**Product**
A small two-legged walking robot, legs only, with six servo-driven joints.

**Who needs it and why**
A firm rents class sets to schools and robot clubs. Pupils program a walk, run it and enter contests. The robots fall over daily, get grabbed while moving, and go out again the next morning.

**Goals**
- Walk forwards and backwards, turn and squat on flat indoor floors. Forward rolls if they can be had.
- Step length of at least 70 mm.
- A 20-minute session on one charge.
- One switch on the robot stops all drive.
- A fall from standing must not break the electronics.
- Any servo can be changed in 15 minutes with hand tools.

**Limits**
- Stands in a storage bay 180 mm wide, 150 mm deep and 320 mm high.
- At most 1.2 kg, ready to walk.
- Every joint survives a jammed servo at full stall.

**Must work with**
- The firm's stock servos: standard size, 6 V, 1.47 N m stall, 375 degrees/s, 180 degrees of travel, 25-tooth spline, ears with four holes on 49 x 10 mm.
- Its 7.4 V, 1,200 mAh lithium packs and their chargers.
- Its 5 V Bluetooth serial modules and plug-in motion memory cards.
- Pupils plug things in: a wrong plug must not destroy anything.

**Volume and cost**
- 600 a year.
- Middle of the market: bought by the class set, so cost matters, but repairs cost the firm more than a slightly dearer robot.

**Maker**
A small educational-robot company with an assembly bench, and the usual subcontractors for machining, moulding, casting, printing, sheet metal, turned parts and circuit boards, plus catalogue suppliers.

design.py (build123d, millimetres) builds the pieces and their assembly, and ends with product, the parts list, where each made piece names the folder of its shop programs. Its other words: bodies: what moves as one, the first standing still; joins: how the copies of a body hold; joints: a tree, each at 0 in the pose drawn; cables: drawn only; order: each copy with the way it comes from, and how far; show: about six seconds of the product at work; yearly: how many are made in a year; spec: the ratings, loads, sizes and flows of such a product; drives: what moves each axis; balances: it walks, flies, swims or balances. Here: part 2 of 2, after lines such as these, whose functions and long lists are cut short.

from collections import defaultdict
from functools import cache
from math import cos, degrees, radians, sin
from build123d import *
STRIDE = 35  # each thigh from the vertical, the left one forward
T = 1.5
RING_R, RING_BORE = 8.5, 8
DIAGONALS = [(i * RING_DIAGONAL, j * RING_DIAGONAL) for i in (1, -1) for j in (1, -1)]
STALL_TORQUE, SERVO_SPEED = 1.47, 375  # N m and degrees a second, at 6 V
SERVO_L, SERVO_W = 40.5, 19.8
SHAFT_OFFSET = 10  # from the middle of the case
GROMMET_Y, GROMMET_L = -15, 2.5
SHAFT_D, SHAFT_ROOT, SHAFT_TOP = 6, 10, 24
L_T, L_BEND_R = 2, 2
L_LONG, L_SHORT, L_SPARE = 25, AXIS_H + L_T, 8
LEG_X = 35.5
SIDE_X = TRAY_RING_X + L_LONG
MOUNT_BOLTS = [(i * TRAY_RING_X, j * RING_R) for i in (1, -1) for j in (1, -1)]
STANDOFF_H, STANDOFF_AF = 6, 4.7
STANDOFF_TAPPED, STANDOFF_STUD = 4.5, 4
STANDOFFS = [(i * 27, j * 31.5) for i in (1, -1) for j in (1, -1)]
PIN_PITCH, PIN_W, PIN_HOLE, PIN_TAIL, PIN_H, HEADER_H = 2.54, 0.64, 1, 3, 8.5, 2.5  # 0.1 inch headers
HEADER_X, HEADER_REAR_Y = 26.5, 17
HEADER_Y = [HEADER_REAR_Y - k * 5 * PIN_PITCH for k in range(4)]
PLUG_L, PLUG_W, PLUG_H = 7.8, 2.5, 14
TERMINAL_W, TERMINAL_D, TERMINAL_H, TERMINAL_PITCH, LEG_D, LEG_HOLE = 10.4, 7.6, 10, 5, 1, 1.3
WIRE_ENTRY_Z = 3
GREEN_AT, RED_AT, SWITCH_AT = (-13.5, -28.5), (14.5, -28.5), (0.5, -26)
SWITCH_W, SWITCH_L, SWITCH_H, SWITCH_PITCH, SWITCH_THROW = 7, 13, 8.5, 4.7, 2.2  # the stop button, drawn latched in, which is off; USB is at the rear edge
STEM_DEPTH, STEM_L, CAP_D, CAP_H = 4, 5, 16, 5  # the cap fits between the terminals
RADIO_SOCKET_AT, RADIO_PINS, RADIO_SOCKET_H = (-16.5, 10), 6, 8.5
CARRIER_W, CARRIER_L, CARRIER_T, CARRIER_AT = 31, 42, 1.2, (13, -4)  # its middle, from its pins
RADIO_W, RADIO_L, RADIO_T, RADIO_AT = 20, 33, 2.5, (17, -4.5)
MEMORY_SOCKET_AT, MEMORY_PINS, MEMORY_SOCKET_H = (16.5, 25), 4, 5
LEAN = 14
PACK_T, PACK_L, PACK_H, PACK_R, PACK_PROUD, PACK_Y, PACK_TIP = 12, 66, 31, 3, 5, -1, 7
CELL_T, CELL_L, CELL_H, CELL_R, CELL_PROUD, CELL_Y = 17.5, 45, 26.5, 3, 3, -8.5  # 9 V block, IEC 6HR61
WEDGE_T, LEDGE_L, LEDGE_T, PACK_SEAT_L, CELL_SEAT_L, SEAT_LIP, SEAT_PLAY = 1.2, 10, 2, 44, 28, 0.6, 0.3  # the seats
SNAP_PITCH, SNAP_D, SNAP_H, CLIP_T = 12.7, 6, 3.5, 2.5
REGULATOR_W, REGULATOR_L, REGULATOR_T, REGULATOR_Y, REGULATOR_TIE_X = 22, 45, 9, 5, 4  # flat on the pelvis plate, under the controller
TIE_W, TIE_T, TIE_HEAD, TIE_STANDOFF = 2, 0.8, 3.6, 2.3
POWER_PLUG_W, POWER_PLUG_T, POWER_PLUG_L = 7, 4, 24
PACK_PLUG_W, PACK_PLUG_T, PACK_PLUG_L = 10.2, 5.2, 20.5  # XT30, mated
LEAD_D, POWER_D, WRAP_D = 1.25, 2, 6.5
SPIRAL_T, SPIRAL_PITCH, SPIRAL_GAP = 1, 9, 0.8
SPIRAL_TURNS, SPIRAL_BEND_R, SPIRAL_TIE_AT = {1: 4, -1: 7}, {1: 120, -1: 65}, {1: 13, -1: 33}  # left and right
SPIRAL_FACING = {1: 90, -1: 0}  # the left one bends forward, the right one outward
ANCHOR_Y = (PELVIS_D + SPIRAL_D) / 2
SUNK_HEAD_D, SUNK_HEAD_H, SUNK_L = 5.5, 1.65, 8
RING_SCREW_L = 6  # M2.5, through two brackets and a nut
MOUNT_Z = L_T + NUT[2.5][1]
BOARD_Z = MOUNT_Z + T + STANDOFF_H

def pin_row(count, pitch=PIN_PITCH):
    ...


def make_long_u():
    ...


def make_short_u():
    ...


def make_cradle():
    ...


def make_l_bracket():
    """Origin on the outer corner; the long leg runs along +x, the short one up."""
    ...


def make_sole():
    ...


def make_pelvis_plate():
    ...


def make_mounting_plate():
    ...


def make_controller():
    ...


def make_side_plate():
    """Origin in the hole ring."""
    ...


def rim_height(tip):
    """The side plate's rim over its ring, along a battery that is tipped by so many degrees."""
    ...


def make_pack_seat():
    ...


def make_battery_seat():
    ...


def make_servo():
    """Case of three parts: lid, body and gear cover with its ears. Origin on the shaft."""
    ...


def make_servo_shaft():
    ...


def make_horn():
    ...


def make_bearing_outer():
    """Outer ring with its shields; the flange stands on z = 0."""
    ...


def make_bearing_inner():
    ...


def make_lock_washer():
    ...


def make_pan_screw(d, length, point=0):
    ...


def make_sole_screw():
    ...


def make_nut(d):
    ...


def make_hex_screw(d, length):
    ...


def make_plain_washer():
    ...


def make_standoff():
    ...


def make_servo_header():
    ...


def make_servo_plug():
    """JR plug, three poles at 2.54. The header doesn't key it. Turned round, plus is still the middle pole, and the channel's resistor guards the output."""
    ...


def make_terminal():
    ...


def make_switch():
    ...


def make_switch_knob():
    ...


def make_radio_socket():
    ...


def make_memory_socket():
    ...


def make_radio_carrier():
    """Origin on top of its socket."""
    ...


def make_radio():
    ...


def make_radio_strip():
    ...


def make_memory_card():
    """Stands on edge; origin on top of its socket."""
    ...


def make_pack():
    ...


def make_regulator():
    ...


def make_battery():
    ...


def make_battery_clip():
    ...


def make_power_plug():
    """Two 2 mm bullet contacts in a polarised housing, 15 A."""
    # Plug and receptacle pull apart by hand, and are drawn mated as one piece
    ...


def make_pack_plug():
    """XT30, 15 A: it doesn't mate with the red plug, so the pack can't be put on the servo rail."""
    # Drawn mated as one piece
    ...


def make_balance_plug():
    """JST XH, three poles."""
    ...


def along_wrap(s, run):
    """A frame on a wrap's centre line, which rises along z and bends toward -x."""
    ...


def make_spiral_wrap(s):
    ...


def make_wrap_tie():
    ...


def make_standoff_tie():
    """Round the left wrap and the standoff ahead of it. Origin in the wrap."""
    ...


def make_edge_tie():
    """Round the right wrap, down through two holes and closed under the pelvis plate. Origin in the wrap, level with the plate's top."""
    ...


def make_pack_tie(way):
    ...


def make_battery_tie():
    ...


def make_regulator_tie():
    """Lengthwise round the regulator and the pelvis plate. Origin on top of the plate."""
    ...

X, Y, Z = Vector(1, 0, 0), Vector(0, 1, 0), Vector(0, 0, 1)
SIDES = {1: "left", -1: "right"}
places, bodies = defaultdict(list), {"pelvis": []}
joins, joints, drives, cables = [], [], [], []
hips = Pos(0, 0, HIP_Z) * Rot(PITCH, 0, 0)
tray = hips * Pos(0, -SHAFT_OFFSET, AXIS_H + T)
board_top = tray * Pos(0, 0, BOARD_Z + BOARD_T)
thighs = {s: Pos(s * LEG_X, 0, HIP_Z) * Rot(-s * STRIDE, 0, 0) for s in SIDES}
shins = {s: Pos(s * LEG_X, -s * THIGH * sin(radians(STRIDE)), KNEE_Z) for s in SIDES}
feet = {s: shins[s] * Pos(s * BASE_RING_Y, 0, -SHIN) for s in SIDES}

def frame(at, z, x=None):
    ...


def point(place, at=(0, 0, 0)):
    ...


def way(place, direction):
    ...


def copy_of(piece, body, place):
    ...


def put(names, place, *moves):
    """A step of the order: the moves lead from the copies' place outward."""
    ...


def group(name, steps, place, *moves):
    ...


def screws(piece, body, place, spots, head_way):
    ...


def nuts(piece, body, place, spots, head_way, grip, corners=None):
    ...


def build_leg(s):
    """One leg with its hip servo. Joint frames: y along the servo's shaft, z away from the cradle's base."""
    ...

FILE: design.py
def build_tray():
    steps = []
    for s in SIDES:
        spots = [(s * (SIDE_X + T), y, L_SHORT + z) for y, z in DIAGONALS]
        steps += [put(copy_of("Side plate", "pelvis", tray * frame((s * SIDE_X, 0, L_SHORT), X * s, Y * s)), tray, Z * 50),
                  put(screws("Screw M2.5x6", "pelvis", tray, spots, X * s), tray, X * 30 * s),
                  put(nuts("Nut M2.5", "pelvis", tray, spots, X * s, T + L_T), tray, X * -10 * s, Z * 40)]
    steps += [put(copy_of("Pack seat", "pelvis", pack_ring * Rot(0, 0, 180)), tray, X * 8, Z * 50), put(copy_of("Battery seat", "pelvis", cell_ring), tray, X * -8, Z * 50)]
    regulator = copy_of("Regulator", "pelvis", tray * Pos(0, REGULATOR_Y, REGULATOR_T / 2))
    ties = [copy_of("Regulator tie", "pelvis", tray * Pos(i * REGULATOR_TIE_X, REGULATOR_Y, 0)) for i in (1, -1)]
    joins.extend([tie, held, "tie"] for tie in ties for held in (regulator, "Pelvis plate-1"))
    steps += [put(regulator, tray, Z * 50), {"put": ties, "in_place": "tied"}]
    deck = [put(copy_of("Mounting plate", "pelvis", tray * Pos(0, 0, MOUNT_Z)), tray),
            put([copy_of("Standoff", "pelvis", tray * Pos(x, y, MOUNT_Z + T)) for x, y in STANDOFFS], tray, Z * 20),
            put(nuts("Nut M3", "pelvis", tray, [(x, y, MOUNT_Z + T) for x, y in STANDOFFS], Z, T), tray, Z * -20)]
    return steps + group("deck", deck, tray, Z * 50) + [put(nuts("Nut M2.5", "pelvis", tray, [(x, y, MOUNT_Z) for x, y in MOUNT_BOLTS], -Z, T), tray, Z * 40)]


def on_board(piece, at, z=0):
    return copy_of(piece, "pelvis", board_top * Pos(*at, z))


def plug_spot(s, k):
    """Plug k (ankle, knee, hip) on the rear header of side s, in the board's frame."""
    return s * HEADER_X, HEADER_REAR_Y + pin_row(4)[3 - k]


def build_controller():
    board = copy_of("Controller", "pelvis", tray * Pos(0, 0, BOARD_Z))
    headers = {s: [on_board("Servo header", (s * HEADER_X, y)) for y in HEADER_Y] for s in SIDES}
    soldered = [*headers[1], *headers[-1], on_board("Green terminal", GREEN_AT), on_board("Red terminal", RED_AT), on_board("Radio socket", RADIO_SOCKET_AT), on_board("Memory socket", MEMORY_SOCKET_AT)]
    knob_on = board_top * Pos(*SWITCH_AT, SWITCH_H - STEM_DEPTH)
    switch = [on_board("Switch", SWITCH_AT), copy_of("Switch knob", "switch knob", knob_on)]
    joints.append({"name": "stop button", "type": "slide", "on": "pelvis", "moves": "switch knob", "at": point(knob_on), "axis": way(board_top, Z), "range": [0, SWITCH_THROW], "holds_by": switch})
    joins.extend([name, board, "solder"] for name in soldered + switch[:1])
    steps = group("controller", [put(board, tray), put(soldered, tray, Z * 20), put(switch, tray, Z * 20)], tray, Z * 40)
    steps.append(put(screws("Screw M3x5", "pelvis", board_top, [(x, y, 0) for x, y in STANDOFFS], Z), tray, Z * 40))
    pins, carrier_top = Vector(RADIO_SOCKET_AT), RADIO_SOCKET_H + HEADER_H + CARRIER_T
    radio = [on_board("Radio carrier", RADIO_SOCKET_AT, RADIO_SOCKET_H), on_board("Radio", (pins.X + RADIO_AT[0], pins.Y + RADIO_AT[1]), carrier_top),
             on_board("Radio strip", (pins.X + CARRIER_AT[0], pins.Y + CARRIER_AT[1] + CARRIER_L / 2 - 2), carrier_top)]
    card = on_board("Memory card", MEMORY_SOCKET_AT, MEMORY_SOCKET_H)
    # Modules and servo plugs are held by sprung contacts, and pull off by hand
    joins.extend([[radio[0], "Radio socket-1", "press"], [card, "Memory socket-1", "press"]])
    steps += [put(radio, tray, Z * 30), put(card, tray, Z * 30)]
    for k in range(3):
        plugs = {s: on_board("Servo plug", plug_spot(s, k), HEADER_H) for s in SIDES}
        joins.extend([plugs[s], headers[s][0], "press"] for s in SIDES)
        steps.append(put(plugs.values(), tray, Z * 30))
    return steps


def leaning(s, thickness, height, proud, y, tip):
    """The frame of a side plate's ring, tipped with its battery, and the frame of that battery's middle."""
    at_ring = tray * Pos(s * SIDE_X, 0, L_SHORT) * Rot(tip, 0, 0)
    return at_ring, at_ring * Pos(0, y, rim_height(tip)) * Rot(0, s * LEAN, 0) * Pos(-s * (WEDGE_T + thickness / 2), 0, proud - height / 2)


pack_ring, pack = leaning(-1, PACK_T, PACK_H, PACK_PROUD, PACK_Y, PACK_TIP)
cell_ring, cell = leaning(1, CELL_T, CELL_H, CELL_PROUD, CELL_Y, 0)
servo_power_plug = hips * Pos(-17, 58, 69) * Rot(0, -13, 0)
pack_plug = tray * Pos(-37, 45, 4) * Rot(0, -90, 0)
balance_plug = hips * Pos(-26, 47, 27) * Rot(90, 30, 0)
spirals = {1: tray * Pos(STANDOFFS[0][0], ANCHOR_Y, BOARD_Z - STANDOFF_H / 2 - TIE_W) * Rot(0, 0, SPIRAL_FACING[1]), -1: tray * Pos(0, ANCHOR_Y, -TIE_W / 2)}


def build_supply():
    battery = copy_of("Battery", "pelvis", cell)
    clip = copy_of("Battery clip", "pelvis", cell)
    steps = [put(copy_of("Pack", "pelvis", pack), pack, Z * 50), *group("battery", [put(battery, cell), put(clip, cell, Y * 15)], cell, Z * 50)]
    joins.append([clip, battery, "press"])  # the clip snaps over the studs, and comes off by hand
    for j, piece in ((-1, "Pack tie front"), (1, "Pack tie rear")):
        ties = [copy_of(piece, "pelvis", pack_ring * Pos(0, j * RING_R * cos(radians(PACK_TIP)), 0) * Rot(0, 0, 180)), copy_of("Battery tie", "pelvis", cell_ring * Pos(0, j * RING_R, 0))]
        joins.extend([[ties[0], "Pack-1", "tie"], [ties[0], "Side plate-2", "tie"], [ties[1], battery, "tie"], [ties[1], "Side plate-1", "tie"]])
        steps.append({"put": ties, "in_place": "tied"})
    return steps + [put([copy_of("Power plug", "pelvis", servo_power_plug), copy_of("Pack plug", "pelvis", pack_plug), copy_of("Balance plug", "pelvis", balance_plug)], hips, Y * 40)]


def build_harness():
    """Each wrap is drawn tight on its leads by one tie, and fixed to the tray by another, so that a leg's swing doesn't pull at the plugs."""
    wraps = {s: copy_of(piece, "pelvis", spirals[s]) for s, piece in ((1, "Short spiral wrap"), (-1, "Spiral wrap"))}
    rings = {s: copy_of("Wrap tie", "pelvis", spirals[s] * along_wrap(s, SPIRAL_TIE_AT[s])) for s in SIDES}
    anchors = {1: copy_of("Standoff tie", "pelvis", spirals[1] * Pos(0, 0, TIE_W) * Rot(0, 0, -SPIRAL_FACING[1])), -1: copy_of("Edge tie", "pelvis", tray * Pos(0, ANCHOR_Y, 0))}
    joins.extend([ties[s], wraps[s], "tie"] for ties in (rings, anchors) for s in SIDES)
    joins.extend([[anchors[1], "Standoff-1", "tie"], [anchors[-1], "Pelvis plate-1", "tie"]])
    return [{"put": list(wraps.values()), "in_place": "wound"}, {"put": [*rings.values(), *anchors.values()], "in_place": "tied"}]


order = [put(copy_of("Pelvis plate", "pelvis", tray * Pos(0, 0, -T)), tray)]
order += build_leg(-1) + build_leg(1) + build_tray() + build_controller() + build_supply() + build_harness()

# ================================================================ Wiring
# Servo rail: pack 7.4 V 1200 mAh (30 A, cut off at 15 A) -> XT30 plug, 15 A -> regulator 6 V 10 A (15 A peak) -> red plug, 15 A -> green terminal, 16 A
# -> MOSFET on the controller, 35 A -> a resettable fuse for each leg, 3 A -> that leg's header row, 3 A a pin; 0.75 mm2 wire, 14 A.
# Logic rail: 9 V battery -> clip -> white pair -> red terminal -> resettable fuse 0.5 A -> stop button -> 5 V regulator on the controller, 0.1 A. Grounds are common.
# Each servo has its own driver and potentiometer, and takes 0.2 A running free, 0.8 A at rated torque and 2 A stalled: six take 12 A at most, 11.4 A from the pack.
# A leg's fuse holds its 2.4 A at rated torque, passes 6 A for the seconds of a start, and trips on a jammed leg or a shorted lead.
# No brakes. The stop button also turns the MOSFET off, which cuts all six drives. The XT30 is pulled for charging and storage.
# Left ankle, knee, hip: channels 0, 1, 2. Right ankle, knee, hip: channels 16, 17, 18. Brown is ground, red 6 V, orange the pulse, through 220 ohms.
# The servos come with unspliced leads: 300 long at the hips, 400 at the knees and 500 at the ankles
# At the ends of the ranges a knee lead needs 325 and an ankle lead 445. Their spare length bows out behind the thigh, and isn't drawn
BROWN, RED, ORANGE, BLACK, WHITE, WRAP = "#5a2418 plastic", "#d42a14 plastic", "#f07818 plastic", "black plastic", "white plastic", "#dba8a0 plastic"


def via(body, place, at, across=X, along=None):
    """A point on a cable's way: its wires lie side by side across, and run along."""
    return body, place, Vector(at), across.normalized(), along


def lay(route, d, colours, pitch=None):
    for colour, k in zip(colours, pin_row(len(colours), 1)):
        through = []
        for n, (body, place, at, across, along) in enumerate(route):
            spread = pitch[n] if pitch and n in pitch else d
            through.append([body, point(place, at + across * k * spread), *([way(place, along.normalized())] if along else [])])
        cables.append({"d": d, "finish": colour, "through": through})


# The wrapped bundles: two points on the thigh, then behind the tray; x is outboard.
WRAP_ON_THIGH = {1: [(-9, 19, -58), (-3, 22, -44)], -1: [(-18, 14, -70), (-27, 19, -52)]}
WRAP_ON_PELVIS = {1: (33, 36, -12), -1: (0, 35, -16)}
HIP_SLACK = {1: [(20, 22, -7), (20, 12, -16), (21, -8, -19), (27, -15, -23), (33, -5, -20), (33, 20, -16), (28, 30, 2)], -1: [(22, 25, 3), (24, 29, 15), (27, 29, 40)]}
LOOP_OVER_TRAY = {1: (26, 17, 66), -1: (35, 22, 78)}


def wire_leg(s):
    thigh, shin, foot = (f"{SIDES[s]} {link}" for link in ("thigh", "shin", "foot"))
    outlet = SERVO_L / 2 - SHAFT_OFFSET + GROMMET_L

    def out(x, y, z):
        return Vector(s * x, y, z)

    def in_wrap(run, layer=Vector()):
        return via("pelvis", spirals[s] * along_wrap(s, run) * Rot(0, 0, -SPIRAL_FACING[s]), layer, X * s, Z)

    bundle = [(shin, shins[s], out(-15, 5, 24)), *[(thigh, thighs[s], out(*p)) for p in WRAP_ON_THIGH[s]], ("pelvis", hips, out(*WRAP_ON_PELVIS[s]))]
    lay([via(*p) for p in bundle] + [in_wrap(-SPIRAL_PITCH / 2), in_wrap(SPIRAL_PITCH)], WRAP_D, [WRAP])
    ankle = [via(foot, feet[s], out(-outlet, GROMMET_Y, 0), Z * -1, X * -s), via(foot, feet[s], out(-22, GROMMET_Y + 1, 9), out(-1, 1, -1)), via(shin, feet[s], out(-24, -11, 27), out(-1, 1, 0)),
             via(shin, shins[s], out(-21.5, -7, -33), Y), via(shin, shins[s], out(-21.5, -7, -14), Y), via(shin, shins[s], out(-21.5, -7, 5), Y), via(shin, shins[s], out(-19, -3, 17), out(1, 1, 0))]
    knee = [via(shin, shins[s], out(GROMMET_Y, 0, outlet), Y, Z)]
    hip = [via("pelvis", hips, out(LEG_X + GROMMET_Y, outlet, 0), Z, Y), *[via("pelvis", hips, out(*p), X * s) for p in HIP_SLACK[s]]]
    for k, (start, shared) in enumerate(((ankle, bundle), (knee, bundle), (hip, []))):
        layer = Y * (1 - k) * LEAD_D
        wrapped = [via(body, place, at + layer, X * s) for body, place, at in shared]
        if shared or s > 0:  # the right hip's lead rises beside its wrap, clear of the thigh's inner arm
            wrapped += [in_wrap(SPIRAL_PITCH * turns, layer) for turns in (-0.5, SPIRAL_TURNS[s] / 2, SPIRAL_TURNS[s] + 0.5)]
        top = Vector(*plug_spot(s, k), HEADER_H + PLUG_H)
        down = [via("pelvis", hips, out(*LOOP_OVER_TRAY[s]) + Vector(-s * k, 0, 2 - 2 * k), X * s), via("pelvis", board_top, top + Z * 11, X * s), via("pelvis", board_top, top, X * s, -Z)]
        route = start + wrapped + down
        lay(route, LEAD_D, [ORANGE, RED, BROWN], {len(route) - 1: PIN_PITCH})


def wire_supply():
    def entry(at):
        return via("pelvis", board_top, (at[0], at[1] - 1, WIRE_ENTRY_Z), X, Y)

    def free(*at, across=X):
        return via("pelvis", hips, at, across)

    def regulator_end(i):
        """Input (-1) or output (1), beside the ties."""
        return via("pelvis", tray, (i * (REGULATOR_W / 2 - 1.5 * POWER_D), REGULATOR_Y + REGULATOR_L / 2, REGULATOR_T / 2), Z, Y * i)

    pack_end = Vector(0, PACK_L / 2, -PACK_H / 2 + 6)
    plug_tail = Z * -POWER_PLUG_L
    lay([via("pelvis", pack, pack_end, X, Y), free(-43, 31, 39), free(-46, 35, 27), via("pelvis", pack_plug, (0, 0, 0), X, -Z)], POWER_D, [BLACK, RED], {3: 5})
    lay([via("pelvis", pack_plug, Z * -PACK_PLUG_L, X, -Z), free(-9, 29, 20, across=Z), regulator_end(-1)], POWER_D, [BLACK, RED], {0: 5})
    lay([regulator_end(1), free(8, 36, 20, across=Z), free(2, 51, 23, across=X + Z), free(-8, 57, 33), via("pelvis", servo_power_plug, plug_tail, X, Z)], POWER_D, [BLACK, RED])
    lay([via("pelvis", servo_power_plug, (0, 0, 0), X, Z), free(-15, 44, 84), free(-7, 10, 86), free(-10, -26, 67), free(-13, -48, 43), entry(GREEN_AT)], POWER_D, [BLACK, RED], {5: TERMINAL_PITCH})
    lay([via("pelvis", pack, pack_end + Z * 6, X, Y), free(-36, 34, 40), free(-28, 38, 30), via("pelvis", balance_plug, (0, 0, 0), X, -Z)], LEAD_D, [BLACK, WHITE, RED], {3: 2.5})
    clip_end = Vector(0, CELL_L / 2 + SNAP_H + CLIP_T, 0)
    lay([via("pelvis", cell, clip_end, X, Y), free(35, 33, 49), free(20, 35, 54), free(9, 10, 70), free(15, -24, 63), free(15, -47, 42), entry(RED_AT)], 1.4, [WHITE, WHITE], {6: TERMINAL_PITCH})


wire_leg(1)
wire_leg(-1)
wire_supply()


# ================================================================ Gait
ROLL = 12  # of the body over the standing foot, which brings the weight 10 inside that sole's edge
PUSH = 33  # of the other ankle: its sole's outer edge then just reaches the floor
STEP, SQUAT = 25, 55  # at this step the standing knee carries up to 0.48 N m, within its rating; the wider stride is held on both feet only


def stance(left, right, seconds, left_ankle=0, right_ankle=0):
    """Thighs at these angles from the vertical (forward is negative), the shins upright. A positive ankle turns its sole's outer edge down."""
    return {"seconds": seconds, "move": {"left hip": left + STRIDE, "left knee": -left - STRIDE, "right hip": right - STRIDE, "right knee": STRIDE - right,
                                         "left ankle": left_ankle, "right ankle": right_ankle}}


def step(standing, start, end):
    """The free foot pushes the weight over the standing one, swings level, lands on its edge and settles. start, end: the left thigh's angle."""
    middle = (start + end) / 2
    pushing, swinging = (-ROLL, PUSH)[::standing], (-ROLL, ROLL)[::standing]
    return [stance(start, -start, 0.3, *pushing), stance(middle, -middle, 0.5, *swinging), stance(end, -end, 0.5, *pushing), stance(end, -end, 0.3)]


show = [stance(-STEP, STEP, 0.3), *step(1, -STEP, STEP), *step(-1, STEP, 0), stance(SQUAT, SQUAT, 0.7), stance(0, 0, 0.7), *step(-1, 0, -STEP), stance(-STRIDE, STRIDE, 0.3)]

if __name__ == "__main__":
    assembly = Compound(children=[
        *[p * make_pelvis_plate() for p in places["Pelvis plate"]],  # Pelvis plate
        *[p * make_side_plate() for p in places["Side plate"]],  # Side plate
        *[p * make_mounting_plate() for p in places["Mounting plate"]],  # Mounting plate
        *[p * make_l_bracket() for p in places["L bracket"]],  # L bracket
        *[p * make_cradle() for p in places["Cradle"]],  # Cradle
        *[p * make_long_u() for p in places["Long U"]],  # Long U
        *[p * make_short_u() for p in places["Short U"]],  # Short U
        *[p * make_sole() for p in places["Sole"]],  # Sole
        *[p * make_controller() for p in places["Controller"]],  # Controller
        *[p * make_pack_seat() for p in places["Pack seat"]],  # Pack seat
        *[p * make_battery_seat() for p in places["Battery seat"]],  # Battery seat
        *[p * make_servo() for p in places["Servo"]],  # Servo
        *[p * make_servo_shaft() for p in places["Servo shaft"]],  # Servo shaft
        *[p * make_horn() for p in places["Horn"]],  # Horn
        *[p * make_bearing_outer() for p in places["Bearing outer"]],  # Bearing outer
        *[p * make_bearing_inner() for p in places["Bearing inner"]],  # Bearing inner
        *[p * make_lock_washer() for p in places["Lock washer"]],  # Lock washer
        *[p * make_pan_screw(3, 6) for p in places["Horn screw"]],  # Horn screw
        *[p * make_pan_screw(2.2, 6, 1.8) for p in places["Fork screw"]],  # Fork screw
        *[p * make_pan_screw(2.5, RING_SCREW_L) for p in places["Screw M2.5x6"]],  # Screw M2.5x6
        *[p * make_pan_screw(2.5, 8) for p in places["Screw M2.5x8"]],  # Screw M2.5x8
        *[p * make_pan_screw(2.5, 12) for p in places["Screw M2.5x12"]],  # Screw M2.5x12
        *[p * make_pan_screw(3, 5) for p in places["Screw M3x5"]],  # Screw M3x5
        *[p * make_pan_screw(3, 10) for p in places["Screw M3x10"]],  # Screw M3x10
        *[p * make_pan_screw(4, 8) for p in places["Screw M4x8"]],  # Screw M4x8
        *[p * make_hex_screw(3, 10) for p in places["Hip idler screw"]],  # Hip idler screw
        *[p * make_sole_screw() for p in places["Sole screw"]],  # Sole screw
        *[p * make_plain_washer() for p in places["Washer M3"]],  # Washer M3
        *[p * make_nut(2.5) for p in places["Nut M2.5"]],  # Nut M2.5
        *[p * make_nut(3) for p in places["Nut M3"]],  # Nut M3
        *[p * make_nut(4) for p in places["Nut M4"]],  # Nut M4
        *[p * make_standoff() for p in places["Standoff"]],  # Standoff
        *[p * make_servo_header() for p in places["Servo header"]],  # Servo header
        *[p * make_servo_plug() for p in places["Servo plug"]],  # Servo plug
        *[p * make_terminal() for p in places["Green terminal"]],  # Green terminal
        *[p * make_terminal() for p in places["Red terminal"]],  # Red terminal
        *[p * make_switch() for p in places["Switch"]],  # Switch
        *[p * make_switch_knob() for p in places["Switch knob"]],  # Switch knob
        *[p * make_radio_socket() for p in places["Radio socket"]],  # Radio socket
        *[p * make_radio_carrier() for p in places["Radio carrier"]],  # Radio carrier
        *[p * make_radio() for p in places["Radio"]],  # Radio
        *[p * make_radio_strip() for p in places["Radio strip"]],  # Radio strip
        *[p * make_memory_socket() for p in places["Memory socket"]],  # Memory socket
        *[p * make_memory_card() for p in places["Memory card"]],  # Memory card
        *[p * make_pack() for p in places["Pack"]],  # Pack
        *[p * make_regulator() for p in places["Regulator"]],  # Regulator
        *[p * make_battery() for p in places["Battery"]],  # Battery
        *[p * make_battery_clip() for p in places["Battery clip"]],  # Battery clip
        *[p * make_power_plug() for p in places["Power plug"]],  # Power plug
        *[p * make_pack_plug() for p in places["Pack plug"]],  # Pack plug
        *[p * make_balance_plug() for p in places["Balance plug"]],  # Balance plug
        *[p * make_pack_tie(-1) for p in places["Pack tie front"]],  # Pack tie front
        *[p * make_pack_tie(1) for p in places["Pack tie rear"]],  # Pack tie rear
        *[p * make_battery_tie() for p in places["Battery tie"]],  # Battery tie
        *[p * make_regulator_tie() for p in places["Regulator tie"]],  # Regulator tie
        *[p * make_spiral_wrap(-1) for p in places["Spiral wrap"]],  # Spiral wrap
        *[p * make_spiral_wrap(1) for p in places["Short spiral wrap"]],  # Short spiral wrap
        *[p * make_wrap_tie() for p in places["Wrap tie"]],  # Wrap tie
        *[p * make_standoff_tie() for p in places["Standoff tie"]],  # Standoff tie
        *[p * make_edge_tie() for p in places["Edge tie"]],  # Edge tie
    ])


def bracket(folder, finish="aluminium"):
    return {"folder": folder, "material": "aluminium 5052-H32", "finish": finish}


def bought(name, finish, material, grams, **more):
    return {"bought": name, "finish": finish, "material": material, "grams": grams, **more}


def fastener(name, finish="nickel"):
    return {"bought": name, "finish": finish, "material": "cold-heading steel C10C"}


def m3_thread(male, start, end):
    return [{"male": male, "d": 3, "pitch": 0.5, "from": start, "to": end}]


SERVO = "hobby servo RB-150MG, 180 deg, standard size, metal gears, 6 V, 1.47 N m"
BEARING = "flanged ball bearing F693ZZ 3x8x4"
SWITCH = "latching push-button switch, changeover, 4.7 mm pitch, 2 A, with a red 16 mm cap"
RADIO = "Bluetooth serial module on its carrier, 5 V"
TERMINAL = "screw terminal block, 2 poles at 5 mm, 16 A"
TIES = "cable tie 2 x 100, two joined"

product = {
    "name": "Six-servo biped walking robot",
    "yearly": 600,
    # A bought unit's material is that of its outside
    "pieces": {
        "Pelvis plate": bracket("pelvis_plate"),
        "Side plate": bracket("side_plate"),
        "Mounting plate": bracket("mounting_plate", "black anodised"),
        "L bracket": bracket("l_bracket"),
        "Cradle": bracket("cradle"),
        "Long U": bracket("long_u"),
        "Short U": bracket("short_u"),
        "Sole": bracket("sole"),
        "Controller": {"folder": "controller", "material": "FR4", "finish": "blue mask"},
        "Pack seat": {"folder": "pack_seat", "material": "PA12", "finish": "black plastic"},
        "Battery seat": {"folder": "battery_seat", "material": "PA12", "finish": "black plastic"},
        "Servo": bought(SERVO, "black plastic", "PA6-GF30", 53),
        "Servo shaft": bought(SERVO, "brass", "brass C360", 3, threads=m3_thread(False, [0, SHAFT_TOP, 0], [0, SHAFT_TOP - 6, 0])),
        "Horn": bought("round servo horn, 25T spline", "black plastic", "PA6-GF30", 1.5),
        "Bearing outer": bought(BEARING, "steel", "bearing steel 100Cr6", 0.7),
        "Bearing inner": bought(BEARING, "steel", "bearing steel 100Cr6", 0.3),
        "Lock washer": bought("spring lock washer DIN 127 B M3", "steel", "spring steel", 0.1),
        "Horn screw": fastener("ISO7045 M3x6", "blackened steel"),
        "Fork screw": fastener("TAPPING 2.2x6", "blackened steel"),
        **{f"Screw {size}": fastener(f"ISO7045 {size}") for size in ("M2.5x6", "M2.5x8", "M2.5x12", "M3x5", "M3x10", "M4x8")},
        **{f"Nut {size}": fastener(f"ISO4032 {size}") for size in ("M2.5", "M3", "M4")},
        "Hip idler screw": fastener("ISO4017 M3x10"),
        "Washer M3": fastener("ISO7089 M3"),
        "Sole screw": bought("countersunk screw ISO 7046 M3x8", "nickel", "cold-heading steel C10C", 0.5, threads=m3_thread(True, [0, 0, -SUNK_HEAD_H], [0, 0, -SUNK_L])),
        "Standoff": bought("hexagon standoff M3 x 6 + 4, male and female", "brass", "brass C360", 0.9,
                           threads=m3_thread(False, [0, 0, STANDOFF_H], [0, 0, STANDOFF_H - STANDOFF_TAPPED]) + m3_thread(True, [0, 0, 0], [0, 0, -STANDOFF_STUD])),
        "Servo header": bought("pin header 3x4, 2.54 mm, 3 A a pin", "black plastic", "brass C260", 0.8),
        "Servo plug": bought("JR servo plug, 3 poles", "black plastic", "PA6", 0.5),
        "Green terminal": bought(TERMINAL + ", green", "#45b892 plastic", "PA6 V0", 2),
        "Red terminal": bought(TERMINAL + ", red", "#c02830 plastic", "PA6 V0", 2),
        "Switch": bought(SWITCH, "nickel", "steel DC01", 1.5),
        "Switch knob": bought(SWITCH, "#d42a14 plastic", "PA6", 1.2),
        "Radio socket": bought("pin socket 1x6, 2.54 mm", "black plastic", "PBT-GF30", 0.5),
        "Radio carrier": bought(RADIO, "#16294f plastic", "FR4", 4),
        "Radio": bought(RADIO, "#2a5288 plastic", "FR4", 3),
        "Radio strip": bought(RADIO, "black plastic", "PBT-GF30", 0.5),
        "Memory socket": bought("pin socket 1x4, 2.54 mm, low", "black plastic", "PBT-GF30", 0.3),
        "Memory card": bought("motion memory card 24LC512, 5 V", "#181c26 plastic", "FR4", 1),
        "Pack": bought("lithium-polymer battery pack 7.4 V 1200 mAh 25C with protection board, 15 A cut-off, in a shrink sleeve", "#555c68 plastic", "PVC", 62),
        "Regulator": bought("switching regulator module (UBEC) 6 V 10 A, 15 A peak, 1 mA idle", "black plastic", "PVC", 20),
        "Battery": bought("9 V NiMH battery 6HR61, 250 mAh", "#4cb434 plastic", "ABS", 45),
        "Battery clip": bought("9 V battery snap clip", "black plastic", "PVC", 2),
        "Power plug": bought("2 mm bullet plug and receptacle in a red housing, 2 poles, 15 A", "#b81c28 plastic", "PA6", 2),
        "Pack plug": bought("XT30 plug and receptacle, 2 poles, 15 A", "#e8b818 plastic", "PA6 V0", 2),
        "Balance plug": bought("JST XH plug, 3 poles", "white plastic", "PA6", 0.4),
        **{name: bought(TIES, "black plastic", "PA6", 0.4, flexible=True) for name in ("Pack tie front", "Pack tie rear", "Battery tie")},
        **{name: bought("cable tie 2 x 100", "black plastic", "PA6", 0.1, flexible=True) for name in ("Wrap tie", "Standoff tie", "Edge tie")},
        "Regulator tie": bought("cable tie 2 x 150", "black plastic", "PA6", 0.25, flexible=True),
        **{name: bought("spiral cable wrap, 8 mm", "#ecd6d4 plastic", "LDPE", grams, flexible=True) for name, grams in (("Spiral wrap", 1.2), ("Short spiral wrap", 0.7))},
    },
    "bodies": bodies,
    "joins": joins,
    "joints": joints,
    "drives": drives,
    "balances": True,
    "cables": cables,
    "order": order,
    "show": show,
    "spec": {"grams": 1060, "volts": 7.4, "loads": [{"joint": f"left {joint}", "newton_metres": STALL_TORQUE} for joint in ("hip", "knee", "ankle")]},
}
